We build layup cells for solar module factories and keep them running under service contracts.
We need a floor-standing six-axis industrial robot arm with a vacuum bar, to lift strings of solar cells from a conveyor and lay them on glass.

1. Volume: 1,200 a year. Build cost: about €15,000 each, without the control cabinet.
2. Reach: 1.85 m from the base's turning axis to the wrist centre, half a turn to either side.
3. Load: 20 kg at the flange, gripper included, its centre up to 100 mm beyond the flange and 80 mm off its axis.
4. Speed, one joint at a time: 175°/s for the first three, then 360, 360 and 500°/s.
5. It returns to a taught position within 0.1 mm.
6. With the bar fitted, the flange tilts 90° and turns 200° each way.
7. Strings are 1 m long, 125 to 160 mm wide and under 0.3 kg. A new cell width needs no new parts.
8. Mass: at most 330 kg with the bar. The base, sockets included, stays within 800 × 600 mm and takes M16 bolts into our steel table.
9. Tool flange to ISO 9409-1-40, for our other grippers.
10. Three shifts in a dry hall. No oil may reach the cells.
11. Our cabinet holds six drives, the 24 V supply and the stop chain. It connects at the base through one 40-pole power plug and one 12-pole M23 plug. The cell has air at 6 bar.
12. With the drives off, each joint can be freed from the base, but not by an accidental knock.
13. Joint positions survive a year without power.
14. Our fitters renew cables and motors with the base still bolted down.
15. The maker has general machining, gear cutting, grinding, sheet metal, welding and painting, with suppliers for castings, forgings, mouldings, extrusions, heat treatment, electronics and standard drive parts.

# The design

**What 20 kg does at full stretch**

1. *Wrist loads.* The load's centre lies 85 + 100 mm from the tilt axis and 80 mm to the side, a lever of 202 mm. That is 20 × 9.81 × 0.202 = 40 Nm on axes 4 and 5. Axis 6 holds 20 × 9.81 × 0.08 = 16 Nm.

2. *Link lengths.* The shoulder stands 150 mm ahead of axis 1. The lower arm is 900 mm. The wrist centre lies 795 mm forward and 115 mm up from the elbow, so 803 mm away. Together they reach 1,853 mm. A 700 mm lower arm would need a 1,003 mm forearm. Axis 3 would then hold (20 × 1.19 + 10 × 1.00 + 15 × 0.55) × 9.81 = 412 Nm, above the 410 Nm that its drive gives continuously. With 803 mm it holds about 340 Nm.

3. *No balancer.* Stretched level, axis 2 holds (59 × 0.45 + 35 × 0.90 + 15 × 1.35 + 10 × 1.70 + 20 × 1.89) × 9.81 = 1,310 Nm, with estimated link masses. The drive gives 1,380 Nm. A spring balancer would add margin, but also cost and a wearing part. The 5% left rests on estimates, so links and cables must be weighed before release; if it is gone, axis 2 needs the balancer or a stronger motor.

**Keeping weight off the far end**

4. *Motor 3 at the elbow.* A rod from the shoulder would take the motor off the elbow. It weighs 4.6 kg and costs axis 2 only 4.6 × 0.9 × 9.81 = 41 Nm. The rod's extra joints aren't worth that.

5. *Wrist motors behind the elbow.* Three 1.8 kg motors at the wrist would load axis 3 with 5.4 × 0.8 × 9.81 = 42 Nm. Here they sit almost over its axis and drive forward: a steel spindle turns the forearm for axis 4, a 28 mm tube inside it drives axis 5, and a 10 mm shaft inside the tube drives axis 6. The price is more gears, and joints that turn one another.

6. *Iron inboard, aluminium outboard.* Base, frame and lower arm are ductile iron; the large castings from the elbow outward are A356. The lower arm is a box with 8 mm walls. Even axis 2's peak of 2,200 Nm stresses its narrowest part to only about 20 MPa, so stiffness decides. The same box in aluminium would bend over twice as far. The small tilt housing is iron because its walls are thin.

**Six drives from three motor sizes**

7. Torque is motor torque × ratio × efficiency. Motor speed is joint speed × ratio, against a limit of 5,000 rpm.

| Axis | Ratio | Continuous / peak, Nm | Motor rpm |
|---|---|---|---|
| 1 | 133 | 1,050 / 2,900 | 3,880 |
| 2 | 171 | 1,380 / 2,200 | 4,990 |
| 3 | 141 | 410 / 1,020 | 4,110 |
| 4 | 60 | 70 / 200 | 3,600 |
| 5 | 60 | 58 / 120 | 3,600 |
| 6 | 55.7 | 22 / 35 | 4,640 |

   For axis 2: 9.5 × 171 × 0.85 = 1,380 Nm. Current limits protect the gears; axes 2 and 6 are held well below what their motors could give.

8. *Bought cycloidal reducers on axes 1 to 3.* Their own main bearings carry the arm. Planetary gearboxes would need separate large bearings and tighter selection for play.

9. *Spur, hypoid and bevel gears on axes 4 to 6.* Quenched wheels would need their teeth ground afterwards. To hold the price, the wheels are hobbed last, in 42CrMo4 already at 35 HRC. Of the gears cut in the shop, only the small pinions and the countershaft are case-hardened. The most loaded flanks see an estimated 720 MPa running and 1,220 MPa at peak, still to be tested.

**Half a turn each way, with cables through the middle**

10. A motor on axis 1 would block the cables. It stands 120 mm behind instead and drives a 94-tooth wheel with a 26-tooth pinion, module 2: (94 + 26) × 2 / 2 = 120 mm. A sleeve of 54 mm bore passes through wheel and reducer.

11. About 335 mm of harness takes the twist, so half a turn asks 180 / 0.335 = 537° a metre of it. Jackets therefore begin above the sleeve; through it run loose fine-stranded cores and thin screened pairs.

12. A fixed stop would use up part of the circle. The frame's 36 mm pin meets a dog that swings 45° to either side. In a crash the pin bends and is renewed. Axes 2 and 3 stop on polyurethane dampers.

**Oil inside, clean cells outside**

13. Elbow and wrist gears run in oil. Lip seals at both ends of both drive shafts keep the forearm between them dry, and every output has its own seal.

**Holding a string without breaking it**

14. Sixteen cups of 11 N give 176 N for a string that weighs 3 N. Support sets their number, not force. They sit in slots in eight cross arms, so they move with cell width. The 990 mm aluminium extrusion is beam, slot rail and vacuum chamber in one; a frame of solid bars would need a separate manifold.

**Freeing and remembering the joints**

15. Six buttons at the rear each lift one brake, using the cabinet's 24 V. A 6 mm guard stands round their 4 mm caps.

16. Resolvers sit on the motors, and a battery-backed board counts turns. At an estimated 0.26 mA, 5,000 mAh lasts 19,200 h, about two years.

**Making**

- Large housings: sand castings with cored hollows, milled only where they fit. At 1,200 a year the tooling stays cheap. Welded boxes would need stress relief.
- Shafts: turned and ground on their seats.
- Gear wheels: turned, ground in the bore, then hobbed. Pinions: turned, hobbed, case-hardened, then ground in the bore.
- Lids, brackets, guard and retainers: laser-cut steel.
- Dampers and window plugs: moulded rubber.
- Bought: motors, reducers, hypoid and bevel pairs, bearings, seals, connectors, cups and ejector.

**Assembly and service**

1. Build seal, centre wheel and reducer 1 into the frame; bolt the base on from below; fit the cable sleeve.
2. Fit motor 1, then reducer 2 and motor 2. Hang the lower arm on reducer 2.
3. On the bench, close the neck with its spindle and forearm onto the elbow; add reducer 3 and four motors. Bolt it to the lower arm.
4. Build the wrist with shims for gear depth and bearing preload. Slide it on its slotted dowel holes to set both spur pairs, then tighten.
5. Pull in the harness, plug in the boards, close the covers, fill with oil, set zero and fit the bar.

For service, each motor comes off with its gear. Its brake goes too, so the arm must be propped or slung before motor 2 or 3 is loosened, and the gripper held or taken off before motor 4, 5 or 6 is. The lowest cable clamp is reached through the connector box, so the base stays bolted down.

**Check against the brief**

- Cost: not costed; suppliers' prices and shop hours must be added up against the €15,000 before release. Sand castings, three motor sizes and unground wheel teeth serve it.
- Reach and half turn: met, 1,853 mm and ±180°.
- Load: to be tested. Continuous torque holds it with 5% to spare at axis 2, but on estimated link masses and without the cables' weight. Reducer 1 is tilted by axis 2's torque, by about 250 Nm of weight, and by the push of the starting arm at the shoulder, 0.30 m away: with the forearm folded, an estimated 1.4 N for each Nm. The 4,000 Nm that reducer 2 bears would make 4,000 × (1 + 0.30 × 1.4) + 250 = 5,930 Nm: above reducer 1's 3,920 Nm running rating, below its 7,840 Nm momentary one. So the current limit holds axis 2 to 2,200 Nm, which makes 3,370 Nm; starts get slower. The supplier must confirm both ratings, and what the other joints add when they move too is still to be tested.
- Speed: met one joint at a time, though motor 2 then runs at 4,990 of its 5,000 rpm. Axes 5 and 6 together at full speed can ask 6,480 rpm of motor 6, so the controller must slow them.
- Repeatability: to be tested. Three arc minutes of play at axis 4 could move the bar's end about 0.5 mm if the load reverses. So the controller always brings axes 4, 5 and 6, which all have play, to a taught position from the same side, with the whole arm slow enough that friction keeps the same tooth flanks in touch; that costs cycle time.
- Tilt and turn with the bar: met, with soft limits of ±105° and ±225°. The outer hose limits axis 4 to about ±250°.
- Strings: length and width met: the outer rows of cups stand 959 mm apart, and each pair can be set from 66 to 166 mm; grip to be tested.
- Mass: met, 289.5 kg; link estimates come out 5% higher, still inside.
- Base: met, about 705 × 524 mm, with six M16 bolts.
- Tool flange: met. Circle, pilots, dowel and four M6 follow the standard. Six M6 would clamp half as much again, but four-hole grippers would need a new plate. Four are enough: set with 9 Nm, each presses with about 9 kN, and the flange's face, a ring of 25 mm inside and 50 mm outside, starts to open at 4 × 9,000 × 0.0078 = 280 Nm. Axis 4's peak brings 200 Nm when the flange is tilted 90°.
- Duty and oil: to be tested. How long gears, bearings and twisted cores last in three shifts has yet to be worked out. The elbow covers have no gaskets, so no IP rating is claimed.
- Cabinet and air: met for the arm, missed for the gripper. Its valve and vacuum switch need a further 24 V cable from the cell, which runs beside the air hose. It must start from a small socket at the base instead, wired to four free contacts of the M23 plug. The socket's place and the cable's way from there to the hose have to be worked out, and the buyer must confirm that the cabinet can switch the valve.
- Freeing joints: met while the 24 V supply is on.
- Memory: to be tested; the firmware isn't written.
- Renewal in place: met. A full-speed crash also costs dampers.

**Open points**

Not yet in the model below:

- Holding up its release: the gripper's socket.

design.py (build123d, millimetres) builds the pieces and their assembly, and ends with product, the parts list, where each made piece names the folder of its shop programs. Its other words: bodies: what moves as one, the first standing still; joins: how the copies of a body hold; joints: a tree, each at 0 in the pose drawn; stops: copies that meet at the end of a range; couples: gears, screws, belts and cables; followers: pushed along until they touch; order: each copy with the way it comes from, and how far; show: about six seconds of the product at work; stands: false if it is held, hung or bolted down; mounted: what a wall, door or bench holds; pushed: stays until it is moved on; part_of: the larger machine; yearly: how many are made in a year; spec: the ratings, loads, sizes and flows of such a product; drives: what moves each axis; tools: tool points with their payload; harnesses: wires and cables with their ends, holds and runs, cut to length; tolerances: datums, sizes and fits that matter, by piece. Part 1 of 4:

FILE: design.py
"""Six-axis industrial robot arm, 1.85 m reach, with a vacuum bar for solar cell strings."""
import math
from collections import defaultdict
from contextlib import contextmanager
from dataclasses import dataclass, replace
from functools import cache

from build123d import *


# ---------------------------------------------------------------- links and pose
SHOULDER_X, SHOULDER_Z = 150, 445
ARM_LENGTH = 900
FOREARM_Z = 115
FOREARM_LENGTH = 795
FLANGE_X = 85
Q1, Q2, Q3, Q4 = 9, 54.3, -0.2, 0
Q5 = 90 - Q2 - Q3
Q6 = Q1
LIMITS = {1: (-180, 180), 2: (-95, 155), 3: (-180, 75), 4: (-400, 400), 5: (-120, 120), 6: (-400, 400)}

# Each link's own frame: x forward, y to the robot's left, z up.
BASE = Rot(0, 0, 180)
FRAME = BASE * Rot(0, 0, Q1)
ARM = FRAME * Pos(SHOULDER_X, 0, SHOULDER_Z) * Rot(0, Q2, 0)
ELBOW = ARM * Pos(0, 0, ARM_LENGTH) * Rot(0, Q3, 0)
FORE = ELBOW * Pos(0, 0, FOREARM_Z) * Rot(Q4, 0, 0)
WRIST = FORE * Pos(FOREARM_LENGTH, 0, 0)
TILT = WRIST * Rot(0, Q5, 0)
HAND = TILT * Rot(Q6, 0, 0)
TOOL = HAND * Pos(FLANGE_X, 0, 0) * Rot(0, -90, 0)

DRAFT = 1.5
LEAD_IN = 0.6
PRESS = 0.025  # interference of gears on their shafts
SNUG = 0.012  # a light press, for thin hubs and hollow shafts
JOURNAL = 0.007  # oversize of a k5 bearing journal
PUSH = 0.008  # play of a ring or hub that is pushed on by hand
TAKE_UP = 1  # a hub stands this far beyond its seat, so that the nut bears on it and never on the shaft
PILOT_PLAY = 0.02  # the middle of H7, for the seats of the reducers
SHIM = 0.5  # nominal; each is picked at assembly
CENTRE = ((0, 0),)
PITCH = {3: 0.5, 4: 0.7, 5: 0.8, 6: 1, 8: 1.25, 10: 1.5, 12: 1.75, 16: 2, 20: 2.5}
CLEARANCE = {3: 3.4, 4: 4.5, 5: 5.5, 6: 6.6, 8: 9, 10: 11, 12: 13.5, 16: 18}
CAP_HEAD = {3: (5.5, 2.5), 4: (7, 3), 5: (8.5, 4), 6: (10, 5), 8: (13, 6), 10: (16, 8), 12: (18, 10), 16: (24, 14)}
DRILL_POINT, TWIST_POINT = 140, 118


# ---------------------------------------------------------------- sketching aids
def sin(degrees):
    return math.sin(math.radians(degrees))


def cos(degrees):
    return math.cos(math.radians(degrees))


def tan(degrees):
    return math.tan(math.radians(degrees))


def polar(radius, angle, about=(0, 0)):
    return about[0] + radius * cos(angle), about[1] + radius * sin(angle)


def turned(spot, angle):
    return spot[0] * cos(angle) - spot[1] * sin(angle), spot[0] * sin(angle) + spot[1] * cos(angle)


def bolt_circle(diameter, count, start=0, about=(0, 0)):
    return [polar(diameter / 2, start + 360 * k / count, about) for k in range(count)]


def grid(us, vs):
    return [(u, v) for u in us for v in vs]


def point(axis, spot, level):
    """The point at that level of an axis; spot holds the two other coordinates in the order x, y, z."""
    place = list(spot[:2])
    place.insert("xyz".index(axis), level)
    return Vector(*place)


def along(axis, level, way=1, spot=(0, 0), turn=0):
    """A place whose z points along the axis (way 1) or against it (way -1)."""
    plane = Plane(point(axis, spot, level), point(axis, (1, 0), 0), point(axis, (0, 0), way))
    return plane.location * Rot(0, 0, turn)


def outline(axis, level, corners):
    """A polygon square to the axis; a third number at a corner rounds it."""
    places = [point(axis, c, level) for c in corners]
    spans = []
    for k, (corner, here) in enumerate(zip(corners, places)):
        if len(corner) < 3:
            spans.append((here, None, here))
            continue
        back, on = (places[k - 1] - here).normalized(), (places[(k + 1) % len(places)] - here).normalized()
        half, radius = back.get_angle(on) / 2, corner[2]
        middle = here + (back + on).normalized() * (radius / sin(half) - radius)
        spans.append((here + back * (radius / tan(half)), middle, here + on * (radius / tan(half))))
    edges = []
    for (start, middle, end), following in zip(spans, spans[1:] + spans[:1]):
        if middle is not None:
            edges.append(Edge.make_three_point_arc(start, middle, end))
        if (following[0] - end).length > 1e-6:
            edges.append(Edge.make_line(end, following[0]))
    return Face(Wire(edges))


def oblong(u0, u1, v0, v1, radius=0):
    return [(u, v, radius) if radius else (u, v) for u, v in ((u0, v0), (u1, v0), (u1, v1), (u0, v1))]


def oval(x, half_y, z0, z1, fullness):
    """A section across x: fullness 2 is an ellipse, 6 nearly a rectangle. Top and bottom have draft from y = 0."""
    reach = [(abs(cos(a)) ** fullness + abs(sin(a)) ** fullness) ** (-1 / fullness) for a in range(5, 365, 10)]
    places = [Vector(x, half_y * r * cos(a), (z0 + z1) / 2 + ((z1 - z0) / 2 - abs(half_y * r * cos(a)) * tan(DRAFT)) * r * sin(a))
              for r, a in zip(reach, range(5, 365, 10))]
    return Face(Wire([Edge.make_spline(places, periodic=True, parameters=list(range(37)))]))


def spun(profile, axis="z", spot=(0, 0)):
    """A body of revolution from (radius, level) corners."""
    return along(axis, 0, 1, spot, 7) * Solid.revolve(outline("y", 0, profile), 360, Axis.Z)


def rod(diameter, start, end, axis="z", spot=(0, 0), bore=0):
    return spun(oblong(bore / 2, diameter / 2, start, end), axis, spot)


def boss(diameter, start, end, axis="z", spot=(0, 0), edge=2):
    """A cast boss that has the diameter at its free end."""
    root = diameter / 2 + abs(end - start) * tan(2 * DRAFT)
    return spun([(0, start), (root, start), (diameter / 2, end, edge), (0, end)], axis, spot)


def prism(axis, corners, start, end, taper=0):
    face, run = outline(axis, start, corners), point(axis, (0, 0), end - start)
    if not taper:
        return Solid.extrude(face, run)
    if face.normal_at().dot(run) < 0:
        face = outline(axis, start, corners[::-1])
    return Solid.extrude_taper(face, run, taper)


def slab(axis, corners, start, parting, end):
    """A prism with draft to both sides of the mould's parting."""
    return prism(axis, corners, parting, start, DRAFT) + prism(axis, corners, parting, end, DRAFT)


# ---------------------------------------------------------------- machined features
@dataclass
class Cut:
    """One machined feature, from its mouth (top) to its floor along an axis, at each spot.

    kind: face (a flat), back (a flat under a lug), pocket, bore (a fit), mouth (a lead-in), seat (both), flare (a lead-in at the far end), sink (a counterbore), drill, ream or tap.
    size: a diameter, or (length, width, corner radius), lying at the angle.
    cored: the opening that is there already; island: what is left standing in the middle; jigged: reamed to the bottom, behind a twist drill."""

    kind: str
    axis: str
    size: object
    top: float
    floor: float
    spots: object = CENTRE
    cored: float = 0
    island: float = 0
    through: bool = False
    fine: float = 0
    angle: float = 0
    jigged: bool = False

    @property
    def way(self):
        return 1 if self.top > self.floor else -1

    @property
    def depth(self):
        return abs(self.top - self.floor)

    @property
    def pitch(self):
        return self.fine or PITCH[self.size]

    def solids(self):
        if isinstance(self.size, tuple):
            length, width, radius = self.size
            corners = [turned(c, self.angle) for c in oblong(-length / 2, length / 2, -width / 2, width / 2)]
            return [prism(self.axis, [(u + a, v + b, radius) for a, b in corners], self.top, self.floor) for u, v in self.spots]
        r, deep, cone = self.size / 2, self.depth, 0 if self.through else 1 / tan(DRILL_POINT / 2)
        if self.kind == "seat":
            steps = [(0, 0), (r + LEAD_IN, 0), (r, LEAD_IN), (r, deep), (0, deep)]
        elif self.kind == "mouth":
            steps = [(0, 0), (r + LEAD_IN, 0), (r + LEAD_IN - deep, deep), (0, deep)]
        elif self.kind == "flare":
            steps = [(0, 0), (r, 0), (r + deep, deep), (0, deep)]
        elif self.jigged:
            steps = [(0, 0), (r, 0), (r, deep), (r - 0.1, deep), (0, deep + (r - 0.1) / tan(TWIST_POINT / 2))]
        elif self.kind in ("tap", "ream") and not self.through:
            core, more = (r - self.pitch / 2, 3 * self.pitch) if self.kind == "tap" else (r - 0.1, 1)
            core = round(2 * core + 0.001, 1) / 2
            steps = [(0, 0), (r, 0), (r, deep), (core, deep), (core, deep + more), (0, deep + more + core * cone)]
        elif self.kind == "drill":
            steps = [(0, 0), (r, 0), (r, deep), (0, deep + r * cone)]
        else:
            steps = oblong(self.island / 2, r, 0, deep)
        return [spun([(radius, self.top - self.way * down) for radius, down in steps], self.axis, spot) for spot in self.spots]


def machine(cuts):
    """Takes the features out of the part that is being built."""
    for holes_now in (False, True):
        tools = [tool for cut in cuts.values() if (cut.kind in ("drill", "ream", "tap")) == holes_now for tool in cut.solids()]
        if tools:
            add(tools, mode=Mode.SUBTRACT)


def holes(axis, screw, top, floor, spots):
    return Cut("drill", axis, CLEARANCE[screw], top, floor, spots, through=True)


def zero_mark(axis, top, floor, spot, length, angle=0):
    """One of the two notches that stand in line when a joint is at zero."""
    return Cut("face", axis, (length, 3, 1.5), top, floor, [spot], angle=angle)


def tight(diameter):
    """An N7 seat for a bearing's outer ring."""
    return round(diameter - 0.003 * math.sqrt(diameter), 3)


def flats(across, top, floor):
    """A hexagon on a shaft's end."""
    return {f"flats {n + 1}": Cut("face", "z", (18, 6.5, 3), top, floor, bolt_circle(across + 6.5, 2, 30 + 60 * n), angle=120 + 60 * n) for n in range(3)}


def tapped_threads(cuts):
    return [{"male": False, "d": c.size, "pitch": c.pitch, "from": point(c.axis, s, c.top), "to": point(c.axis, s, c.floor)}
            for c in cuts.values() if c.kind == "tap" for s in c.spots]


# ---------------------------------------------------------------- catalogue sizes of motors and reducers
@dataclass(frozen=True)
class Motor:
    square: float
    length: float
    flange: float
    pilot: float
    circle: float
    screw: int
    shaft: float
    shaft_length: float
    end_screw: int
    end_depth: float
    kg: float
    rating: str

    def spots(self, about=(0, 0)):
        return bolt_circle(self.circle, 4, 45, about)

    def shaft_cuts(self):
        """The tapped centre hole of DIN 332 in the shaft's end."""
        return {"end thread": Cut("tap", "z", self.end_screw, self.shaft_length, self.shaft_length - self.end_depth)}


LARGE = Motor(112, 298, 14, 95, 130, 8, 22, 48, 8, 19, 14, "3 kW, 9.5 Nm, 28 Nm peak, 7 A")
MEDIUM = Motor(80, 174, 10, 70, 90, 6, 16, 32, 5, 12.5, 4.6, "1.1 kW, 3.5 Nm, 10 Nm peak, 4 A")
SMALL = Motor(60, 145, 8, 50, 70, 5, 11, 25, 4, 10, 1.8, "0.4 kW, 1.3 Nm, 3.8 Nm peak, 2 A")
# A motor's gear is pushed on over the key, and a screw draws it against the shaft's end: no press force passes through the motor.
INPUT_GRIP, PINION_GRIP = 5, 17  # from the shaft's end to the screw's head


@dataclass(frozen=True)
class Reducer:
    """Levels count from the carrier's output face toward the motor."""

    carrier: float
    length: float
    body: float
    flange: float
    flange_from: float
    flange_to: float
    case_circle: float
    case_screws: int
    case_screw: int
    out_circle: float
    out_screws: int
    out_screw: int
    bore: float
    ratio: float
    kg: float
    rating: str

    def case_spots(self, about=(0, 0)):
        return bolt_circle(self.case_circle, self.case_screws, 180 / self.case_screws, about)

    def out_spots(self, about=(0, 0)):
        return bolt_circle(self.out_circle, self.out_screws, 0, about)

    def case_dowel(self, about=(0, 0)):
        return polar(self.case_circle / 2, 0, about)

    def out_dowel(self, about=(0, 0)):
        return polar(self.out_circle / 2 - 14, 180, about)


REDUCER_1 = Reducer(190, 74, 210, 250, 22, 40, 231, 14, 10, 160, 9, 12, 81, 36.75, 20, "1176 Nm, 2940 Nm peak, tilt 3920 Nm, 7840 Nm momentary")
REDUCER_2 = Reducer(180, 92, 202, 238, 17, 37, 220, 16, 10, 140, 12, 12, 42, 171, 20, "1600 Nm, 4000 Nm peak, tilt 4000 Nm, 8000 Nm momentary")
REDUCER_3 = Reducer(118, 66, 132, 159, 14, 28, 146, 16, 6, 88, 9, 10, 32, 141, 6.3, "412 Nm, 1029 Nm peak, tilt 1660 Nm, 3320 Nm momentary")

# Cable clamps: bore, screw spacing and height of the bundle's middle
TRUNK_CLAMP, CORE_CLAMP, WIDE_CLAMP, NARROW_CLAMP = (32, 55, 19), (28, 55, 19), (26, 40, 15), (19, 38, 12.5)
DAMPER_FOOT, DAMPER_HEIGHT, DAMPER_SEAT, DAMPER_SCREWS = oblong(-13, 13, -26, 26, 5), 20, 3, 30


def clamp_spots(clamp, about, angle=0):
    return bolt_circle(clamp[1], 2, angle, about)


# ---------------------------------------------------------------- base
BASE_UNDER, BASE_TOP, DECK_UNDER, CARRIER_Z = 6, 152, 122, 146
FOOT_ANGLES, FOOT_REACH, FOOT_HALF, FOOT_TOP, ANCHOR_R = (0, 120, 240), 276, 56, 38, 250
ANCHORS = [turned((ANCHOR_R, side * 21), a) for a in FOOT_ANGLES for side in (-1, 1)]
BOX_FRONT, BOX_REAR, BOX_HALF, BOX_TOP = -224, -395, 114, 196
LID_X = (BOX_FRONT + BOX_REAR) / 2 - 2
PANEL_Z = 101
STOP_SEATS = [polar(158, side * a) for a in (30, 60, 90) for side in (-1, 1)]
STOP_PIN, STOP_PIN_D = (192, 0), 36
DOG_PIVOT, DOG_SWING, DOG_WIDTH, DOG_HEIGHT = (-148, 0), 45, 22, 30
DOG_LUG, DOG_TOP = [(-156, 20, 3), (-168, 32, 3), (-156, 69, 8), (-119, 53, 8), (-129, 20, 3)], BASE_TOP + DOG_HEIGHT  # it backs the dog right behind the pin
DOG_ROOM, MARK_1_ANGLE = 60, 198
BOX_FLOOR, BOARD_AT, BATTERY_AT, EARTH_AT = 17, (-296, -22), (-296, 64), (-355, 64)
BOARD_HOLES = grid((-57, 57), (-35, 35))
BOARD_POSTS = [(BOARD_AT[0] - v, BOARD_AT[1] + u) for u, v in BOARD_HOLES]
BATTERY_SCREWS = bolt_circle(66, 2, 0, BATTERY_AT)
TUNNEL, TUNNEL_TOP, BASE_CLAMP_X, BASE_CLAMP_Z = oblong(-88, 88, 28, 116, 14), 147, -192, 92
BASE_CLAMP_SCREWS, BASE_CLAMP_SEAT = clamp_spots(CORE_CLAMP, (BASE_CLAMP_X, 0), 90), TUNNEL_TOP - 7
SLEEVE_D, SLEEVE_SEAT = 62, 64
OIL_DRAIN, DRAIN_PLUG_X, DRAIN_Z = polar(REDUCER_1.out_circle / 2, -20), 152, 134  # under the lowest point of axis 1's oil
BASE_CUTS = {
    "fixture holes": Cut("drill", "z", 7, FOOT_TOP, BASE_UNDER, [turned((193, side * 21), a) for a in FOOT_ANGLES for side in (-1, 1)], through=True),
    "soles": Cut("face", "z", 96, -4, 0, [polar(ANCHOR_R, a) for a in FOOT_ANGLES]),
    "guide sleeve bores": Cut("seat", "z", 25, 0, 12, [ANCHORS[2], ANCHORS[5]]),
    "anchor holes": holes("z", 16, 0, FOOT_TOP, ANCHORS),
    "bottom plate recess": Cut("face", "z", 322, 5, 10, cored=270),
    "bottom plate threads": Cut("tap", "z", 6, 10, 20, bolt_circle(302, 6, 30)),
    "deck underside": Cut("face", "z", 190, DECK_UNDER - 4, DECK_UNDER, cored=50),
    "board post threads": Cut("tap", "z", 3, BASE_UNDER, BOX_FLOOR, BOARD_POSTS + BATTERY_SCREWS, through=True),
    "earth thread": Cut("tap", "z", 4, BASE_UNDER, BOX_FLOOR, [EARTH_AT], through=True),
    "sleeve lead-in": Cut("mouth", "z", SLEEVE_SEAT, DECK_UNDER, DECK_UNDER + 6),
    "top": Cut("face", "z", 236, BASE_TOP + 4, BASE_TOP, cored=50),
    "carrier seat": Cut("seat", "z", REDUCER_1.carrier + PILOT_PLAY, BASE_TOP, CARRIER_Z, cored=50),
    "sleeve bore": Cut("bore", "z", SLEEVE_SEAT, CARRIER_Z, DECK_UNDER - 1, cored=50),
    "carrier dowel hole": Cut("ream", "z", 6, CARRIER_Z, CARRIER_Z - 8, [REDUCER_1.out_dowel()]),
    "drain ring seat": Cut("sink", "z", 19, CARRIER_Z, CARRIER_Z - 2, [OIL_DRAIN]),
    "drain well": Cut("drill", "z", 12, CARRIER_Z - 2, DRAIN_Z - 3, [OIL_DRAIN]),
    "drain plug notch": Cut("face", "z", (40, 24, 4), BASE_TOP - 2, DRAIN_Z - 9, [(DRAIN_PLUG_X + 20, OIL_DRAIN[1])]),
    "drain port": Cut("tap", "x", 10, DRAIN_PLUG_X, DRAIN_PLUG_X - 10, [(OIL_DRAIN[1], DRAIN_Z)], fine=1),
    "drain passage": Cut("drill", "x", 8.5, DRAIN_PLUG_X, OIL_DRAIN[0] + 2, [(OIL_DRAIN[1], DRAIN_Z)], through=True),
    "clamp screw seats": Cut("sink", "z", 12, TUNNEL_TOP + 1, BASE_CLAMP_SEAT, BASE_CLAMP_SCREWS),
    "clamp screw holes": holes("z", 6, BASE_CLAMP_SEAT, BASE_CLAMP_Z, BASE_CLAMP_SCREWS),
    "carrier holes": holes("z", 12, CARRIER_Z, DECK_UNDER, REDUCER_1.out_spots()),
    "anchor seats": Cut("sink", "z", 32, FOOT_TOP + 30, FOOT_TOP - 2, ANCHORS),
    "extra stop seats": Cut("sink", "z", 36, BASE_TOP, 133, STOP_SEATS),
    "extra stop threads": Cut("tap", "z", 10, 133, 121, STOP_SEATS),
    "stop pin relief": Cut("pocket", "z", STOP_PIN_D + 4, 135, 104, [polar(STOP_PIN[0], -45)]),  # here a new pin goes in
    "dog pad": Cut("face", "z", 38, BASE_TOP + 4, BASE_TOP, [DOG_PIVOT]),
    "dog room": Cut("face", "z", (DOG_ROOM, DOG_ROOM, 12), DOG_TOP + 1, BASE_TOP, [(DOG_PIVOT[0] + (DOG_WIDTH - DOG_ROOM) * cos(DOG_SWING), 0)], angle=DOG_SWING),
    "zero mark": zero_mark("z", DOG_TOP + 1, DOG_TOP - 2, polar(135, MARK_1_ANGLE), 16, MARK_1_ANGLE),
    "dog thread": Cut("tap", "z", 10, BASE_TOP, BASE_TOP - 15, [DOG_PIVOT]),
    "lid face": Cut("face", "z", (210, 260, 16), BOX_TOP + 4, BOX_TOP, [(LID_X, 0)]),
    "lid threads": Cut("tap", "z", 6, BOX_TOP, BOX_TOP - 10, grid((LID_X - 58, LID_X, LID_X + 58), (-98, 98))),
    "panel threads": Cut("tap", "x", 6, BOX_REAR, BOX_REAR + 10, grid((-98, 98), (PANEL_Z - 66, PANEL_Z, PANEL_Z + 66))),
}


@cache
def base_skin():
    with BuildPart() as skin:
        add(spun([(0, BASE_UNDER), (188, BASE_UNDER), (185, 118, 40), (152, 150, 30), (116, 150), (113, 155), (0, 155)]))
        foot = prism("z", oblong(140, FOOT_REACH, -FOOT_HALF, FOOT_HALF, 14), BASE_UNDER, FOOT_TOP, DRAFT)
        sole = prism("z", oblong(224, FOOT_REACH - 3, -41, 41, 14), BASE_UNDER, -3, 2 * DRAFT)
        ribs = [Solid.make_loft([outline("z", z, oblong(120, reach, y - half, y + half, 4)).outer_wire()
                                 for z, reach, half in ((FOOT_TOP - 2, 266, 7), (143, 178, 4.8))]) for y in (-46, 46)]
        add([Rot(0, 0, a) * shape for a in FOOT_ANGLES for shape in (foot, sole, *ribs)])
        add(prism("z", oblong(-260, -90, -100, 100, 10), BASE_UNDER, TUNNEL_TOP, DRAFT))
        add(prism("z", oblong(-176, -131, -32, 32, 12), 135, BASE_TOP + 3, DRAFT))
        add([prism("z", [(x, side * y, r) for x, y, r in DOG_LUG], TUNNEL_TOP - 2, DOG_TOP, DRAFT) for side in (-1, 1)])
        add(prism("z", oblong(BOX_REAR - 8, BOX_FRONT, -BOX_HALF, BOX_HALF, 12), BASE_UNDER, BOX_TOP + 3, DRAFT))
    return skin.part


@cache
def base_room():
    """The hollow under the deck, the cable tunnel and the connector box"""
    with BuildPart() as room:
        add(spun([(0, -30), (139, -30), (141, 28, 4), (174, 28, 8), (172, 92, 20), (138, 122, 12), (96, 124), (92, 119), (27, 119), (26, 185), (0, 185)]))
        add(prism("x", TUNNEL, -250, -120))
        add(prism("x", oblong(-101, 101, BOX_FLOOR, BOX_TOP - 18, 10), BOX_REAR + 18, BOX_FRONT - 13))
        add(prism("x", oblong(-86, 86, PANEL_Z - 72, PANEL_Z + 72, 12), BOX_REAR - 20, BOX_REAR + 30))
        add(prism("x", oblong(-130, 130, -10, BOX_TOP + 20), BOX_REAR - 40, BOX_REAR))  # the core's print leaves the panel face square
        add(prism("z", oblong(LID_X - 62, LID_X + 62, -86, 86, 12), BOX_TOP - 30, BOX_TOP + 30))
        add(prism("z", oblong(BASE_CLAMP_X - 10, BASE_CLAMP_X + 10, -34, 34, 8), 130, BASE_CLAMP_Z, DRAFT), mode=Mode.SUBTRACT)
    return room.part


def make_base():
    with BuildPart() as base:
        add(base_skin())
        add(base_room(), mode=Mode.SUBTRACT)
        machine(BASE_CUTS)
    return base.part


# ---------------------------------------------------------------- turning frame
SHOULDER = (SHOULDER_X, SHOULDER_Z)
FRAME_FOOT, FRAME_TOP = CARRIER_Z + REDUCER_1.flange_to, 298
MOTOR_1 = (-120, 0)
RING_R, RING_BACK, MOTOR_2_Y, HUB_2_Y = 137, -122, -15, -135
CASE_2_Y = HUB_2_Y + REDUCER_2.flange_to
STOP_PIN_TOP, STOP_SOCKET, CHIN_HALF, PIN_SCREW_Z = 250, 55, 30, 286
DAMPER_2_X, DAMPER_2 = 144, (-112, 277)
MAST_FOOT, OUTRIGGER_FOOT = grid((-72, -42), (92,)), grid((-72, -42), (-114,))
RING_PLUGS, RING_PLUG_Y = [polar(86, a, SHOULDER) for a in (18, 72, 270)], MOTOR_2_Y + 22
TURRET_PLUG, TURRET_PLUG_Y = (-40, 266), 153
HOSE_LEDGE = Vector(-209, 0, 290)
TOP_PLUGS = [(20, 92), (-8, -88)]
FRAME_CUTS = {
    "foot": Cut("face", "z", 262, FRAME_FOOT - 7, FRAME_FOOT, cored=195),
    "reducer 1 seat": Cut("seat", "z", REDUCER_1.body + PILOT_PLAY, FRAME_FOOT, 218, cored=200),
    "reducer 1 threads": Cut("tap", "z", 10, FRAME_FOOT, FRAME_FOOT + 20, REDUCER_1.case_spots()),
    "reducer 1 dowel hole": Cut("ream", "z", 6, FRAME_FOOT, FRAME_FOOT + 8, [REDUCER_1.case_dowel()]),
    "axis 1 mark": zero_mark("z", FRAME_FOOT, FRAME_FOOT + 3, polar(126, MARK_1_ANGLE), 8, MARK_1_ANGLE),
    "centre boss": Cut("face", "z", 130, 268, 273, cored=55),
    "centre bearing seat": Cut("seat", "z", 99.99, 273, 283, cored=55),  # K6
    "bearing relief": Cut("pocket", "z", 93, 283, 285, cored=55),
    "sleeve seal seat": Cut("seat", "z", 80, 285, 293, cored=55),
    "stop pin face": Cut("sink", "z", 44, STOP_PIN_TOP - 8, STOP_PIN_TOP, [STOP_PIN]),
    "stop pin socket": Cut("seat", "z", STOP_PIN_D, STOP_PIN_TOP, STOP_PIN_TOP + STOP_SOCKET, [STOP_PIN]),
    "motor 1 face": Cut("face", "z", (136, 150, 16), FRAME_TOP + 7, FRAME_TOP, [MOTOR_1]),
    "motor 1 pilot": Cut("seat", "z", LARGE.pilot, FRAME_TOP, FRAME_TOP - 8, [MOTOR_1]),
    "pinion passage": Cut("pocket", "z", 62, FRAME_TOP - 8, 274, [MOTOR_1]),
    "motor 1 threads": Cut("tap", "z", 8, FRAME_TOP, FRAME_TOP - 13, LARGE.spots(MOTOR_1)),
    "bracket pad": Cut("face", "z", (72, 330, 16), FRAME_TOP + 7, FRAME_TOP, [(-63, -30)]),
    "bracket threads": Cut("tap", "z", 6, FRAME_TOP, FRAME_TOP - 11, MAST_FOOT + OUTRIGGER_FOOT),
    "hose ledge": Cut("face", "z", (56, 44, 8), HOSE_LEDGE.Z + 4, HOSE_LEDGE.Z, [(HOSE_LEDGE.X - 2, 0)]),
    "ledge threads": Cut("tap", "z", 6, HOSE_LEDGE.Z, 278, clamp_spots(NARROW_CLAMP, (HOSE_LEDGE.X, 0)), through=True),
    "axis 2 mark": zero_mark("z", SHOULDER_Z + RING_R, SHOULDER_Z + RING_R - 4, (SHOULDER_X, -96), 16, 90),
    "ring face": Cut("face", "y", 243, CASE_2_Y - 4, CASE_2_Y, [SHOULDER], cored=190),
    "reducer 2 seat": Cut("seat", "y", REDUCER_2.body + PILOT_PLAY, CASE_2_Y, -50, [SHOULDER], cored=190),
    "reducer 2 threads": Cut("tap", "y", 10, CASE_2_Y, CASE_2_Y + 18, REDUCER_2.case_spots(SHOULDER)),
    "reducer 2 dowel hole": Cut("ream", "y", 6, CASE_2_Y, CASE_2_Y + 8, [REDUCER_2.case_dowel(SHOULDER)]),
    "motor 2 pilot": Cut("bore", "y", LARGE.pilot, -38, MOTOR_2_Y + 4, [SHOULDER], cored=80),  # in one set-up with the reducer's seat
    "stop pin screw thread": Cut("tap", "y", 8, -CHIN_HALF, 1 - STOP_PIN_D / 2, [(STOP_PIN[0], PIN_SCREW_Z)], through=True),
    "motor 2 face": Cut("face", "y", (124, 124, 16), MOTOR_2_Y + 4, MOTOR_2_Y, [SHOULDER]),
    "motor 2 lead-in": Cut("mouth", "y", LARGE.pilot, MOTOR_2_Y, MOTOR_2_Y - 6, [SHOULDER]),
    "motor 2 threads": Cut("tap", "y", 8, MOTOR_2_Y, MOTOR_2_Y - 13, LARGE.spots(SHOULDER)),
    "ring port faces": Cut("sink", "y", 25, RING_PLUG_Y + 4, RING_PLUG_Y, RING_PLUGS),
    "ring oil ports": Cut("tap", "y", 10, RING_PLUG_Y, RING_PLUG_Y - 10, RING_PLUGS, fine=1),
    "ring oil passages": Cut("drill", "y", 8, RING_PLUG_Y, -36, RING_PLUGS, through=True),
    "fill and vent ports": Cut("tap", "z", 10, FRAME_TOP, 277, TOP_PLUGS, fine=1, through=True),
    "turret port faces": Cut("sink", "y", 20, 164, TURRET_PLUG_Y, [TURRET_PLUG]),
    "turret oil port": Cut("tap", "y", 10, TURRET_PLUG_Y, 138, [TURRET_PLUG], fine=1, through=True),
    "damper pad": Cut("face", "y", (20, 66, 4), -128, DAMPER_2[0] + 14, [(DAMPER_2_X + 10, DAMPER_2[1] - 2.5)]),
    "damper threads": Cut("tap", "x", 6, DAMPER_2_X, DAMPER_2_X - 13, bolt_circle(DAMPER_SCREWS, 2, 90, DAMPER_2)),
}


@cache
def frame_skin():
    with BuildPart() as shoulder:
        add(spun([(0, RING_BACK), (RING_R - 3, RING_BACK, 4), (RING_R, 0), (RING_R - 3, 80), (0, 80)], "y", SHOULDER))
        loft([outline("z", z, [(x0, -y, r), (x1, -y, r), (x1 + 2.5, 0), (x1, y, r), (x0, y, r), (x0 - 2.5, 0)]) for z, x0, x1, y, r in
              ((228, 70, 128, 36, 20), (262, 45, 160, 62, 36), (305, 28, 192, 76, 44), (350, 26, 238, 82, 44), (400, 24, 274, 84, 44))])
        split(bisect_by=Plane((SHOULDER_X, 32, SHOULDER_Z), z_dir=(0.1, 1, 0.2)), keep=Keep.BOTTOM)
    with BuildPart() as skin:
        add(spun([(0, 178), (125, 178), (126, 208, 40), (161, 256, 40), (164, 293, 10), (0, 299)]))
        add(slab("y", oblong(-200, 200, FRAME_FOOT - 5.5, 320), -170, 0, 170), mode=Mode.INTERSECT)
        add(spun([(0, 226), (40, 232, 20), (58, 262, 20), (60, 288), (0, 288)], "z", MOTOR_1))
        add(slab("y", oblong(-182, -58, 276, FRAME_TOP + 5, 5), -61, 0, 61))
        add(slab("y", oblong(-88, -28, 268, FRAME_TOP + 6.5, 6), -178, 0, 106))
        add(slab("y", oblong(HOSE_LEDGE.X - 27, -170, 278, HOSE_LEDGE.Z + 3, 3), -11, 0, 11))
        add(shoulder.part)
        add(slab("y", oblong(DAMPER_2_X - 24, DAMPER_2_X + 6, 244, 330, 8), -126, 0, 20))
        add(slab("y", [(130, STOP_PIN_TOP - 3, 6), (STOP_PIN[0] + 32, STOP_PIN_TOP - 3, 6), (STOP_PIN[0] + 32, 280, 30), (STOP_PIN[0] + 24, 322, 20), (STOP_PIN[0] + 50, 348, 3),
                       (130, 348, 6)], -CHIN_HALF, 0, CHIN_HALF))  # the chin blends into the ring
        add([slab("y", oblong(SHOULDER_X + x, SHOULDER_X + 22, 570, z, 3), -60, 0, 1) for x, z in ((-22, 590), (4, 596))])  # lifting pad
        add(slab("y", oblong(SHOULDER_X + RING_R - 12, SHOULDER_X + RING_R + 6, SHOULDER_Z - 8, SHOULDER_Z + 16, 3), -14, 0, 16))  # pad on the ring's front
        add(spun([(0, -36), (96, -36, 5), (98, CASE_2_Y - 3), (122, CASE_2_Y - 3), (124, -140), (0, -140)], "y", SHOULDER), mode=Mode.SUBTRACT)
    return skin.part


@cache
def frame_room():
    """The recess of motor 2, and the oil room of the centre wheel"""
    with BuildPart() as room:
        add(spun([(0, 140), (102, 140), (102, 212), (112, 214, 5), (149, 258, 20), (150, 277, 6), (62, 277), (58, 270), (33, 270), (33, 330), (0, 330)]))
        add(spun([(0, 244), (34, 244, 6), (35, 276, 3), (0, 276)], "z", MOTOR_1))
        add(prism("y", [(72, 262), (138, 262), (160, 300, 8), (150, 311, 8), (100, 322, 20), (48, 362, 5), (46, 310, 8), (72, 304, 8)], -52, 38))
        add(spun([(0, -60), (43, -60), (44, MOTOR_2_Y + 3), (118, MOTOR_2_Y + 3, 6), (122, 66), (120, 100), (0, 100)], "y", SHOULDER))
        add([boss(21, MOTOR_2_Y, RING_PLUG_Y + 3, "y", spot) for spot in RING_PLUGS], mode=Mode.SUBTRACT)
    return room.part


def make_frame():
    with BuildPart() as frame:
        add(frame_skin())
        add(frame_room(), mode=Mode.SUBTRACT)
        machine(FRAME_CUTS)
    return frame.part


# ---------------------------------------------------------------- lower arm
ARM_INNER, ARM_PARTING, ARM_WALL, HUB_3_Y = -100, -168, 8, -104
ARM_ROWS = [(0, 100, -228), (150, 88, -226), (330, 76, -222), (540, 69, -216), (720, 67, -212), (820, 71, -210), (900, 79, -208)]  # level, half width, outer face
ELBOW_SPOT = (0, ARM_LENGTH)
WINDOWS, WINDOW = (459, 622), oblong(-26, 26, -39, 39, 17)
HUB_2_FLOOR, HUB_3_FLOOR, ARM_PAD_Y = -157, -124, -186
HOSE_PADS, HOSE_PAD_Y = (340, 540), -224
ARM_CLAMP_SCREWS = [spot for z in WINDOWS for spot in clamp_spots(WIDE_CLAMP, (0, z))]
ARM_EARTH = (14, WINDOWS[1] - 15)
ARM_DAMPER_X, ARM_DAMPER = 83, (-178, 270)
DAMPER_3_X, DAMPER_3 = 51, (-134, ARM_LENGTH - 88)  # one in each flank, for the elbow's stop lug
ARM_CUTS = {
    "lower hub face": Cut("face", "y", 216, HUB_2_Y + 8, HUB_2_Y + 4),
    "lower hub pilot": Cut("seat", "y", REDUCER_2.carrier + PILOT_PLAY, HUB_2_Y + 4, HUB_2_Y),
    "upper hub face": Cut("face", "y", 180, ARM_INNER + 5, ARM_INNER + 1, [ELBOW_SPOT]),
    "upper hub pilot": Cut("seat", "y", REDUCER_3.carrier + PILOT_PLAY, ARM_INNER + 1, HUB_3_Y, [ELBOW_SPOT]),
    "lower dowel hole": Cut("ream", "y", 6, HUB_2_Y, HUB_2_Y - 9, [REDUCER_2.out_dowel()]),
    "upper dowel hole": Cut("ream", "y", 6, HUB_3_Y, HUB_3_Y - 9, [REDUCER_3.out_dowel(ELBOW_SPOT)]),
    "elbow damper seats": Cut("face", "y", (40, 58, 10), ARM_INNER + 4, DAMPER_3[0] - 31, grid((-DAMPER_3_X - 20, DAMPER_3_X + 20), DAMPER_3[1:])),
    "axis 2 mark": zero_mark("y", ARM_INNER - 1, ARM_INNER - 4, (0, 164), 42, 90),
    "axis 3 mark": zero_mark("y", ARM_INNER + 1, ARM_INNER - 2, (-81, ARM_LENGTH), 12),
    "lower screw face": Cut("face", "y", 164, HUB_2_FLOOR - 4, HUB_2_FLOOR),
    "lower hub holes": holes("y", 12, HUB_2_FLOOR, HUB_2_Y, REDUCER_2.out_spots()),
    "upper screw face": Cut("face", "y", 112, HUB_3_FLOOR - 4, HUB_3_FLOOR, [ELBOW_SPOT]),
    "upper hub holes": holes("y", 10, HUB_3_FLOOR, HUB_3_Y, REDUCER_3.out_spots(ELBOW_SPOT)),
    "hose threads": Cut("tap", "y", 6, HOSE_PAD_Y, -207, [spot for z in HOSE_PADS for spot in clamp_spots(NARROW_CLAMP, (0, z))], through=True),
    "fixture holes": Cut("drill", "y", 5, ARM_PAD_Y, -221, ARM_CLAMP_SCREWS, through=True),
    "clamp threads": Cut("tap", "y", 6, ARM_PAD_Y, ARM_PAD_Y - 14, ARM_CLAMP_SCREWS),
    "earth thread": Cut("tap", "y", 4, ARM_PAD_Y, ARM_PAD_Y - 11, [ARM_EARTH]),
    "damper pad": Cut("face", "y", (30, 96, 10), -198, -158, [(ARM_DAMPER_X + 15, ARM_DAMPER[1])]),
    "damper threads": Cut("tap", "x", 6, ARM_DAMPER_X, 70, bolt_circle(DAMPER_SCREWS, 2, 90, ARM_DAMPER), through=True),
    **{f"{flank} damper threads": Cut("tap", "x", 6, s * DAMPER_3_X, s * (DAMPER_3_X - 11), bolt_circle(DAMPER_SCREWS, 2, 0, DAMPER_3)) for flank, s in (("front", 1), ("rear", -1))},
}


def arm_section(level, half, outer, wall=0):
    """A box section with bevelled corners and draft to both sides."""
    half, inner, outer, bevel, r = half - wall, ARM_INNER - wall, outer + wall, 18 - wall / 2, 14 - wall / 2
    side = [(half - 2 - bevel, inner, r), (half - 2, inner - bevel, r), (half, ARM_PARTING), (half - 1, outer + bevel, r), (half - 1 - bevel, outer, r)]
    return outline("z", level, side + [(-c[0], *c[1:]) for c in side[::-1]])


def arm_step(wall=0):
    """The inner face steps back round the shoulder ring."""
    return prism("x", [(-60, -150), (HUB_2_Y + 2 - wall, -150), (HUB_2_Y + 2 - wall, 196 + wall, 10), (-60, 250 + wall)], -150, 150)


@cache
def lower_arm_skin():
    with BuildPart() as skin:
        loft([arm_section(*row) for row in ARM_ROWS])
        add(arm_step(), mode=Mode.SUBTRACT)
        add(spun([(0, HUB_2_Y + 7), (105, HUB_2_Y + 7), (107, ARM_PARTING), (105, -232, 10), (0, -232)], "y"))
        add(spun([(0, ARM_INNER + 3), (84, ARM_INNER + 3), (86, ARM_PARTING), (84, -213, 10), (0, -213)], "y", ELBOW_SPOT))
        add(prism("y", [(-8, 146, 4), (44, 142, 4), (68, 200, 4), (60, 226, 4), (-8, 226, 4)], -138, ARM_INNER - 2, DRAFT))  # stop lug
        add([prism("y", oblong(-28, 28, z - 11, z + 11, 8), -212, HOSE_PAD_Y, 2 * DRAFT) for z in HOSE_PADS])
        add(slab("y", oblong(74, ARM_DAMPER_X + 3, ARM_DAMPER[1] - 32, ARM_DAMPER[1] + 32, 3), -194, ARM_PARTING, -162))
    return skin.part


@cache
def lower_arm_room():
    with BuildPart() as room:
        loft([arm_section(*row, ARM_WALL) for row in ARM_ROWS])
        add(prism("x", [(-163, 50), (-163, 100), (-130, 130), (-100, 130), (-100, 790), (-132, 822), (-132, 865), (-260, 865), (-260, 50)], -150, 150), mode=Mode.INTERSECT)
        add(arm_step(10), mode=Mode.SUBTRACT)
        # Each hub's recess runs out into the cable mouth
        add(spun([(0, HUB_2_FLOOR - 3), (87, HUB_2_FLOOR - 3, 4), (89.5, -234), (88, -260), (0, -260)], "y"))
        add(spun([(0, HUB_3_FLOOR - 3), (67, HUB_3_FLOOR - 3, 8), (69.5, -215), (68, -245), (0, -245)], "y", ELBOW_SPOT))
        add(prism("y", [(-66, 20), (66, 20), (42, 215, 36), (-42, 215, 36)], -200, -255))
        add(prism("y", [(-50, 885), (50, 885), (36, 705, 30), (-36, 705, 30)], -190, -240))
        add([prism("x", oblong(DAMPER_3[0] - 39, ARM_INNER, DAMPER_3[1] - 36, DAMPER_3[1] + 36, 6), side * (DAMPER_3_X - 13), side * 90) for side in (-1, 1)], mode=Mode.SUBTRACT)
        for z in WINDOWS:
            add(Pos(0, 0, z) * prism("y", WINDOW, -120, ARM_INNER + 25))
            add(boss(54, -220, ARM_PAD_Y, "y", (0, z)), mode=Mode.SUBTRACT)
    return room.part


def make_lower_arm():
    with BuildPart() as arm:
        add(lower_arm_skin())
        add(lower_arm_room(), mode=Mode.SUBTRACT)
        machine(ARM_CUTS)
    return arm.part


# ---------------------------------------------------------------- elbow housing, neck and cover
ELBOW_HALF, MOTOR_WALL, GEAR_FLOOR, SPLIT_X, NECK_ROOT, NECK_END = 92, 49, 72, 115, 166, 272
MOTOR_3_Y, OIL_3_Y, CASE_3_Y, ELBOW_RING_R = -15, -36, HUB_3_Y + REDUCER_3.flange_to, 94
LINE = (0, FOREARM_Z)
# Shaft centres follow from the spur stages
COUNTER_ANGLE = -78
COUNTER = polar(83.75, COUNTER_ANGLE, LINE)
MOTOR_4, MOTOR_5, MOTOR_6 = polar(72, 70, COUNTER), polar(63, 126, LINE), polar(63, 54, LINE)
WRIST_MOTORS = (MOTOR_4, MOTOR_5, MOTOR_6)
PINION_BEARINGS, PINION_BEARING_X = {4: (20, 26, 10), 5: (20, 26, 10), 6: (35, 42, 12)}, {4: 72, 5: 93, 6: 84}  # needle bearings and their shoulders
# The countershaft's front bearing is fast in the neck; the rear one slides in its seat, and a wave washer loads both
COUNTER_BEARING, WAVE_HEIGHT = (12, 32, 10), 1.6
COUNTER_X, COUNTER_ROOM = GEAR_FLOOR - COUNTER_BEARING[2], 130
ELBOW_SECTION = [(-ELBOW_HALF, -14, 20), (-60, -42, 30), (0, -48), (72, -45, 20), (ELBOW_HALF, -22, 15), (ELBOW_HALF, 238, 30), (0, 246), (-ELBOW_HALF, 238, 30)]
NECK_POCKETS = [(85, 182), (85, 67), (85, -7), (0, 239), (-85, 182), (-85, 30), (-62, -31)]
NECK_SCREWS = [(82, 180), (82, 69.5), (82, -8), (0, 235.5), (-82, 180), (-82, 30), (-60, -28)]  # each at the inner side of its pocket, in the middle of the joint's land
NECK_DOWELS = [(-62, 228), (66, -32)]  # a round pin, and a diamond pin that is relieved toward it
COVER_SCREW, COVER_SEAT_Y, COVER_PLAY = (14, 209), 78, 0.2
COVER_LUG_Y = COVER_SEAT_Y - COVER_PLAY
POD_EARS = [(90, -14), (96, -86), (-120, 10)]
EQUIPMENT = grid((63,), (110, 194))
DRAINS, ELBOW_PLUGS = [(-92, 50), (-96, -22)], grid((0,), (-52, 52))
# The stop lug's two faces meet the lower arm's dampers flat, just past the ends of axis 3
STOPS_3, STOP_LUG = (LIMITS[3][0] - 3, LIMITS[3][1] + 3), (40, 45, 70)
LUG_TURN, LUG_SEAT_Y = STOPS_3[0] + 180, 2 - ELBOW_HALF
LUG_AT = (DAMPER_3_X + DAMPER_HEIGHT - 1 + STOP_LUG[0] / 2, 75)
LUG_DOWEL = (LUG_AT[0], LUG_AT[1] + 3)
LUG_SCREWS = bolt_circle(28, 4, 45, LUG_DOWEL)
ELBOW_BRACKET_FOOT = grid((89, 105), (156, 192))
ELBOW_CUTS = {
    "joint face": Cut("face", "x", (220, 326, 16), SPLIT_X + 7, SPLIT_X, [(0, 100)]),
    "neck threads": Cut("tap", "x", 8, SPLIT_X, SPLIT_X - 17, NECK_SCREWS),
    "dowel holes": Cut("ream", "x", 6, SPLIT_X, SPLIT_X - 8, NECK_DOWELS),
    "counter wheel room": Cut("pocket", "x", COUNTER_ROOM, SPLIT_X, GEAR_FLOOR + 9, [COUNTER], cored=COUNTER_ROOM - 12),
    "counter bearing face": Cut("face", "x", 52, GEAR_FLOOR + 4, GEAR_FLOOR, [COUNTER]),
    "counter bearing seat": Cut("seat", "x", COUNTER_BEARING[1] + PUSH, GEAR_FLOOR, COUNTER_X - WAVE_HEIGHT, [COUNTER]),
    "motor 4 pad": Cut("face", "x", (61, 61, 4), MOTOR_WALL - 5, MOTOR_WALL, [MOTOR_4]),
    "motor 5 and 6 pads": Cut("face", "x", (63, 63, 6), MOTOR_WALL - 5, MOTOR_WALL, [MOTOR_5, MOTOR_6]),
    "cover lug faces": Cut("face", "x", (20, 46, 8), -1, 38, grid((-COVER_LUG_Y - 10, COVER_LUG_Y + 10), (COVER_SCREW[1] + 1,))),
    "motor pilots": Cut("seat", "x", SMALL.pilot, MOTOR_WALL, MOTOR_WALL + 7, WRIST_MOTORS),
    **{f"pinion {n} {name}": cut for (n, (bore, outside, width)), spot in zip(PINION_BEARINGS.items(), WRIST_MOTORS) for name, cut in {
        "way": Cut("pocket", "x", outside + 3, MOTOR_WALL + 7, PINION_BEARING_X[n] - width - 1, [spot]),
        "bearing seat": Cut("seat", "x", outside, PINION_BEARING_X[n] - width - 1, PINION_BEARING_X[n], [spot]),
        "passage": Cut("pocket", "x", bore + 2, PINION_BEARING_X[n], PINION_BEARING_X[n] + 4, [spot])}.items()},
    "motor threads": Cut("tap", "x", 5, MOTOR_WALL, MOTOR_WALL + 14, [s for m in WRIST_MOTORS for s in SMALL.spots(m)]),
    "ring face": Cut("face", "y", 163, CASE_3_Y - 4, CASE_3_Y, cored=120),
    "reducer 3 seat": Cut("seat", "y", REDUCER_3.body + PILOT_PLAY, CASE_3_Y, -42, cored=120),
    "reducer 3 threads": Cut("tap", "y", 6, CASE_3_Y, CASE_3_Y + 13, REDUCER_3.case_spots()),
    "reducer 3 dowel hole": Cut("ream", "y", 6, CASE_3_Y, CASE_3_Y + 8, [turned(REDUCER_3.case_dowel(), 180)]),
    "motor 3 pilot": Cut("bore", "y", MEDIUM.pilot, OIL_3_Y, MOTOR_3_Y + 4),  # in one set-up with the reducer's seat
    "motor 3 lead-in": Cut("flare", "y", MEDIUM.pilot, MOTOR_3_Y - LEAD_IN, MOTOR_3_Y + 4),
    "zero mark": zero_mark("y", -ELBOW_HALF, 4 - ELBOW_HALF, (-88, 0), 14),
    "stop lug seat": Cut("face", "y", (54, 62, 8), -ELBOW_HALF, LUG_SEAT_Y, [turned(LUG_AT, LUG_TURN)]),
    "stop lug threads": Cut("tap", "y", 8, LUG_SEAT_Y, LUG_SEAT_Y + 18, [turned(spot, LUG_TURN) for spot in LUG_SCREWS]),
    "stop lug dowel hole": Cut("ream", "y", 10, LUG_SEAT_Y, LUG_SEAT_Y + 15, [turned(LUG_DOWEL, LUG_TURN)]),
    "bracket threads": Cut("tap", "y", 6, -ELBOW_HALF, -ELBOW_HALF + 12, ELBOW_BRACKET_FOOT),
    "drain holes": Cut("drill", "y", 6, 0, -9, DRAINS, through=True),
    "motor 3 face": Cut("face", "y", (84, 124, 40), MOTOR_3_Y + 4, MOTOR_3_Y),
    "oil ports": Cut("tap", "y", 10, OIL_3_Y, MOTOR_3_Y + 3, ELBOW_PLUGS, fine=1, through=True),
    "motor 3 threads": Cut("tap", "y", 6, MOTOR_3_Y, MOTOR_3_Y - 12, MEDIUM.spots()),
    **{f"{hand} cover thread": Cut("tap", "y", 6, s * COVER_LUG_Y, s * (COVER_LUG_Y - 14), [COVER_SCREW]) for hand, s in (("left", 1), ("right", -1))},

    "ear threads": Cut("tap", "y", 6, ELBOW_HALF, ELBOW_HALF - 12, POD_EARS),
    "equipment threads": Cut("tap", "y", 8, ELBOW_HALF + 4, ELBOW_HALF - 10, EQUIPMENT),
}
POD_ROOT = [(72, 82, 16), (-70, 108, 24), (-110, 76, 24), (-110, -26, 30), (-62, -90, 30), (84, -98, 16)]


@cache
def elbow_housing_skin():
    with BuildPart() as skin:
        add(prism("x", ELBOW_SECTION, 30, 130))
        add(prism("z", [(48, -100), (45.5, 0), (48, 100), (SPLIT_X + 3, 100), (SPLIT_X + 6, 0), (SPLIT_X + 3, -100)], -60, 260), mode=Mode.INTERSECT)
        add(spun([(0, 1 - ELBOW_HALF), (ELBOW_RING_R - 2.5, 1 - ELBOW_HALF, 3), (ELBOW_RING_R, 0), (0, 0)], "y"))
        # A tub under motor 3 carries the pod
        add(slab("y", [(52, HOOD_FLOOR - 3, 4), (-112, HOOD_FLOOR - 3, 4), (-112, -27, 30), (-63, -92, 30), (60, -99, 6), (60, -30, 4)], -9, 0, ELBOW_HALF))
        add(slab("y", [(50, -98, 4), (107, -98, 10), (107, -59, 10), (86, -59, 6), (80, -78, 6), (50, -80, 4)], -8, 0, ELBOW_HALF))
        add(slab("y", oblong(-131, -104, -18, 21, 10), -8, 0, ELBOW_HALF))
        add(prism("y", [(48.2, 75, 4), (-104, 75, 4), (-104, -24, 26), (-59, -84, 26), (48.2, -90, 6)], ELBOW_HALF + 1, 0, DRAFT), mode=Mode.SUBTRACT)
        add(slab("y", oblong(2, 56, 199.5, 221, 6), -COVER_SEAT_Y - 2.5, 0, COVER_SEAT_Y + 2.5))
        add([boss(19, ELBOW_HALF - 2, ELBOW_HALF + 4, "y", spot, 1.5) for spot in EQUIPMENT])
        add([boss(10, ELBOW_HALF - 2, ELBOW_HALF + 4, "y", spot, 1) for spot in ((-121, -8), (96, -69))])  # rests for the fixture
        add(spun([(0, OIL_3_Y), (62, OIL_3_Y, 2), (63.5, CASE_3_Y - 3), (82, CASE_3_Y - 3), (83, -110), (0, -110)], "y"), mode=Mode.SUBTRACT)
        add([prism("y", oblong(10, front, 99, 133, 12), -100, floor, DRAFT) for front, floor in ((106, -65), (65, -56))], mode=Mode.SUBTRACT)  # cable channel
    return skin.part


@cache
def elbow_housing_room():
    """The rear half of the gear room and the recess of motor 3"""
    with BuildPart() as room:
        add(prism("x", oblong(-59, 70, 52, 216, 24), GEAR_FLOOR - 2, 170))
        add(spun([(0, GEAR_FLOOR - 2), (COUNTER_ROOM / 2 - 3, GEAR_FLOOR - 2, 4), (COUNTER_ROOM / 2 - 3, 170), (0, 170)], "x", COUNTER))
        add([prism("x", [(-70, -10, 20), (0, -10, 20), (0, 90, 20), (-50, 90, 10), (-70, 30, 20)], 86, 170), prism("x", oblong(-70, 0, 142, 220, 14), GEAR_FLOOR - 2, 170)])
        add(slab("y", oblong(-47, 44, -66, 66, 36), MOTOR_3_Y + 3, 0, 30))
        add(boss(48, GEAR_FLOOR - 4, GEAR_FLOOR + 3, "x", COUNTER), mode=Mode.SUBTRACT)
        add([boss(PINION_BEARINGS[n][1] + 14, GEAR_FLOOR - 4, x + 3, "x", spot) for (n, x), spot in zip(PINION_BEARING_X.items(), WRIST_MOTORS)], mode=Mode.SUBTRACT)
    return room.part


def make_elbow_housing():
    with BuildPart() as housing:
        add(elbow_housing_skin())
        add(elbow_housing_room(), mode=Mode.SUBTRACT)
        machine(ELBOW_CUTS)
    return housing.part


NECK_WALL, FRONT_BEARING_X, NECK_SCREW_X = 152, 237, 130
NECK_PLUGS = [(-48, 208), (-25, -10)]
SPARE_BRACKET_FOOT = grid((-6, 10), (-24,))
CALIBRATION, CALIBRATION_X = polar(84, -48, LINE), NECK_END - 7  # takes the calibration pin of axis 4; a screw keeps its thread clean
NECK_CUTS = {
    "joint face": Cut("face", "x", (220, 326, 16), SPLIT_X - 4, SPLIT_X, [(0, 100)]),
    "screw holes": holes("x", 8, SPLIT_X, NECK_SCREW_X + 1, NECK_SCREWS),
    "dowel holes": Cut("ream", "x", 6, SPLIT_X, SPLIT_X + 9, NECK_DOWELS),
    "rear bearing face": Cut("face", "x", 120, NECK_WALL - 4, NECK_WALL, [LINE], cored=75),
    "rear bearing seat": Cut("seat", "x", tight(95), NECK_WALL, NECK_WALL + 23, [LINE], cored=80),
    "counter bearing face": Cut("face", "x", 52, NECK_WALL - 4, NECK_WALL, [COUNTER]),
    "counter bearing seat": Cut("seat", "x", tight(COUNTER_BEARING[1]), NECK_WALL, NECK_WALL + COUNTER_BEARING[2], [COUNTER]),  # in one set-up with the spindle's: centres within 0.02
    "counter bearing relief": Cut("pocket", "x", 25, NECK_WALL + COUNTER_BEARING[2], NECK_WALL + COUNTER_BEARING[2] + 1, [COUNTER]),
    "nose": Cut("face", "x", 230, NECK_END + 4, NECK_END, [LINE], cored=75),
    "seal seat": Cut("seat", "x", 100, NECK_END, NECK_END - 10, [LINE], cored=80),
    "front bearing seat": Cut("seat", "x", tight(95), NECK_END - 10, FRONT_BEARING_X, [LINE], cored=80),
    "zero mark": zero_mark("x", NECK_END, NECK_END - 3, polar(81, -90, LINE), 12, 90),
    "screw pockets": Cut("sink", "x", 22, NECK_ROOT + 14, NECK_SCREW_X, NECK_POCKETS),
    "calibration seat": Cut("sink", "x", 12, NECK_END, CALIBRATION_X, [CALIBRATION]),
    "calibration thread": Cut("tap", "x", 6, CALIBRATION_X, CALIBRATION_X - 12, [CALIBRATION]),
    "port faces": Cut("sink", "x", 20, NECK_ROOT + 1, NECK_ROOT - 2, NECK_PLUGS),
    "oil ports": Cut("tap", "x", 10, NECK_WALL - 3, NECK_ROOT, NECK_PLUGS, fine=1, through=True),
    "bracket threads": Cut("tap", "x", 6, NECK_ROOT, NECK_ROOT - 11, SPARE_BRACKET_FOOT),
}


@cache
def neck_housing_skin():
    with BuildPart() as skin:
        add(prism("x", ELBOW_SECTION, SPLIT_X - 3, NECK_ROOT, DRAFT))
        fillet(skin.edges().group_by(Axis.X)[-1], 7)
        add(spun([(0, NECK_WALL), (87.5, NECK_WALL), (84, NECK_END + 3, 5), (0, NECK_END + 3)], "x", LINE))
        add(spun([(0, NECK_ROOT - 8), (100, NECK_ROOT - 8), (100, NECK_ROOT - 0.5), (86.6, NECK_ROOT - 0.5, 12), (85.5, NECK_ROOT + 14), (0, NECK_ROOT + 14)], "x", LINE)
            & prism("x", oblong(2 - ELBOW_HALF, ELBOW_HALF - 2, 0, 230), NECK_WALL, NECK_END, DRAFT))
        add(boss(34, NECK_WALL, 250, "x", polar(78, COUNTER_ANGLE, LINE), 10))  # runs on from the countershaft's bearing
        add(boss(16, NECK_WALL, CALIBRATION_X + 1, "x", CALIBRATION))
    return skin.part


@cache
def neck_housing_room():
    """The front half of the gear room and the spindle's bore"""
    with BuildPart() as room:
        add(spun([(0, 70), (79, 70), (79, NECK_WALL - 3, 2), (42, NECK_WALL - 3), (42, 184), (70, 184, 10), (69, 228, 10), (42, 228), (42, 310), (0, 310)], "x", LINE))
        add(prism("x", [(-68, 14, 20), (-34, -26, 20), (48, -26, 20), (68, 0, 20), (68, 218, 18), (-68, 218, 18)], 70, NECK_WALL - 3))
    return room.part


def make_neck_housing():
    with BuildPart() as neck:
        add(neck_housing_skin())
        add(neck_housing_room(), mode=Mode.SUBTRACT)
        machine(NECK_CUTS)
    return neck.part


# Cover and pod keep out fingers and dirt; the motors and plugs under them are sealed, and the tub drains
COVER_RIM, COVER_WALL, HOOD_FLOOR, HOOD_REAR = 44, 4.5, 62, -180
HOOD_ROWS = [(60, 246), (-20, 249), (-90, 238), (-158, 212)]  # level, crown
HUMP_ROWS, HUMP_HALF = [(60, 242), (-20, 257), (-90, 255), (-158, 238)], 72
COVER_CUTS = {
    "lug faces": Cut("face", "x", (20, 46, 8), COVER_SCREW[0] + 20, -1, grid((10 - COVER_SEAT_Y, COVER_SEAT_Y - 10), (COVER_SCREW[1] - 3,))),
    "gate": Cut("face", "x", (56, 20, 8), COVER_RIM + 4, COVER_RIM - 0.5, [(0, 244)]),
    "left screw seat": Cut("sink", "y", 14, COVER_SEAT_Y + 7, COVER_SEAT_Y + 4, [COVER_SCREW]),
    "left screw hole": holes("y", 6, COVER_SEAT_Y + 4, COVER_SEAT_Y, [COVER_SCREW]),
    "right screw seat": Cut("sink", "y", 14, -COVER_SEAT_Y - 7, -COVER_SEAT_Y - 4, [COVER_SCREW]),
    "right screw hole": holes("y", 6, -COVER_SEAT_Y - 4, -COVER_SEAT_Y, [COVER_SCREW]),
}


def inset(corners, wall):
    """A convex outline moved in by the wall."""
    places, moved = [Vector(*c[:2]) for c in corners], []
    for k, here in enumerate(places):
        back, on = (places[k - 1] - here).normalized(), (places[(k + 1) % len(places)] - here).normalized()
        there = here + (back + on).normalized() * (wall / sin(back.get_angle(on) / 2))
        moved.append((there.X, there.Y, corners[k][2] - wall))
    return moved


def hood_section(x, crown, less, half, floor, radius):
    side = [(half - less, floor + less + 3, 20 - less), (half - less, crown - less - 8, radius - less)]
    return outline("x", x, [(0, floor + less), *side, (0, crown - less), *((-y, z, r) for y, z, r in side[::-1])])


def hood(wall=0):
    """The shoulders fall away toward the rear and leave a hump between two creases."""
    with BuildPart() as shape:
        for rows, *sizes in ((HOOD_ROWS, ELBOW_HALF, HOOD_FLOOR, 30), (HUMP_ROWS, HUMP_HALF, 150, 18)):
            x, crown = rows[-1]
            loft([hood_section(*row, wall, *sizes) for row in rows])
            loft([hood_section(x + (HOOD_REAR + wall - x) * sin(a), crown - 8 * sin(a), wall + (16 - wall) * (1 - cos(a)), *sizes) for a in (0, 22, 45, 68, 85)])
        add(slab("y", oblong(HOOD_REAR + wall + 0.5, 100, 0, 300), -100, 0, 100), mode=Mode.INTERSECT)
    return shape.part


def screw_dimples(wall=0):
    x, z = COVER_SCREW
    corners = inset([(x + 12, z - 14, 6), (x + 12, z + 12, 6), (x - 20, z + 7, 8), (x - 20, z - 11, 8)], -wall)
    return [prism("y", corners, side * (ELBOW_HALF + 4), side * (COVER_SEAT_Y + (-2 if wall else 5.8)), 2 * DRAFT) for side in (-1, 1)]
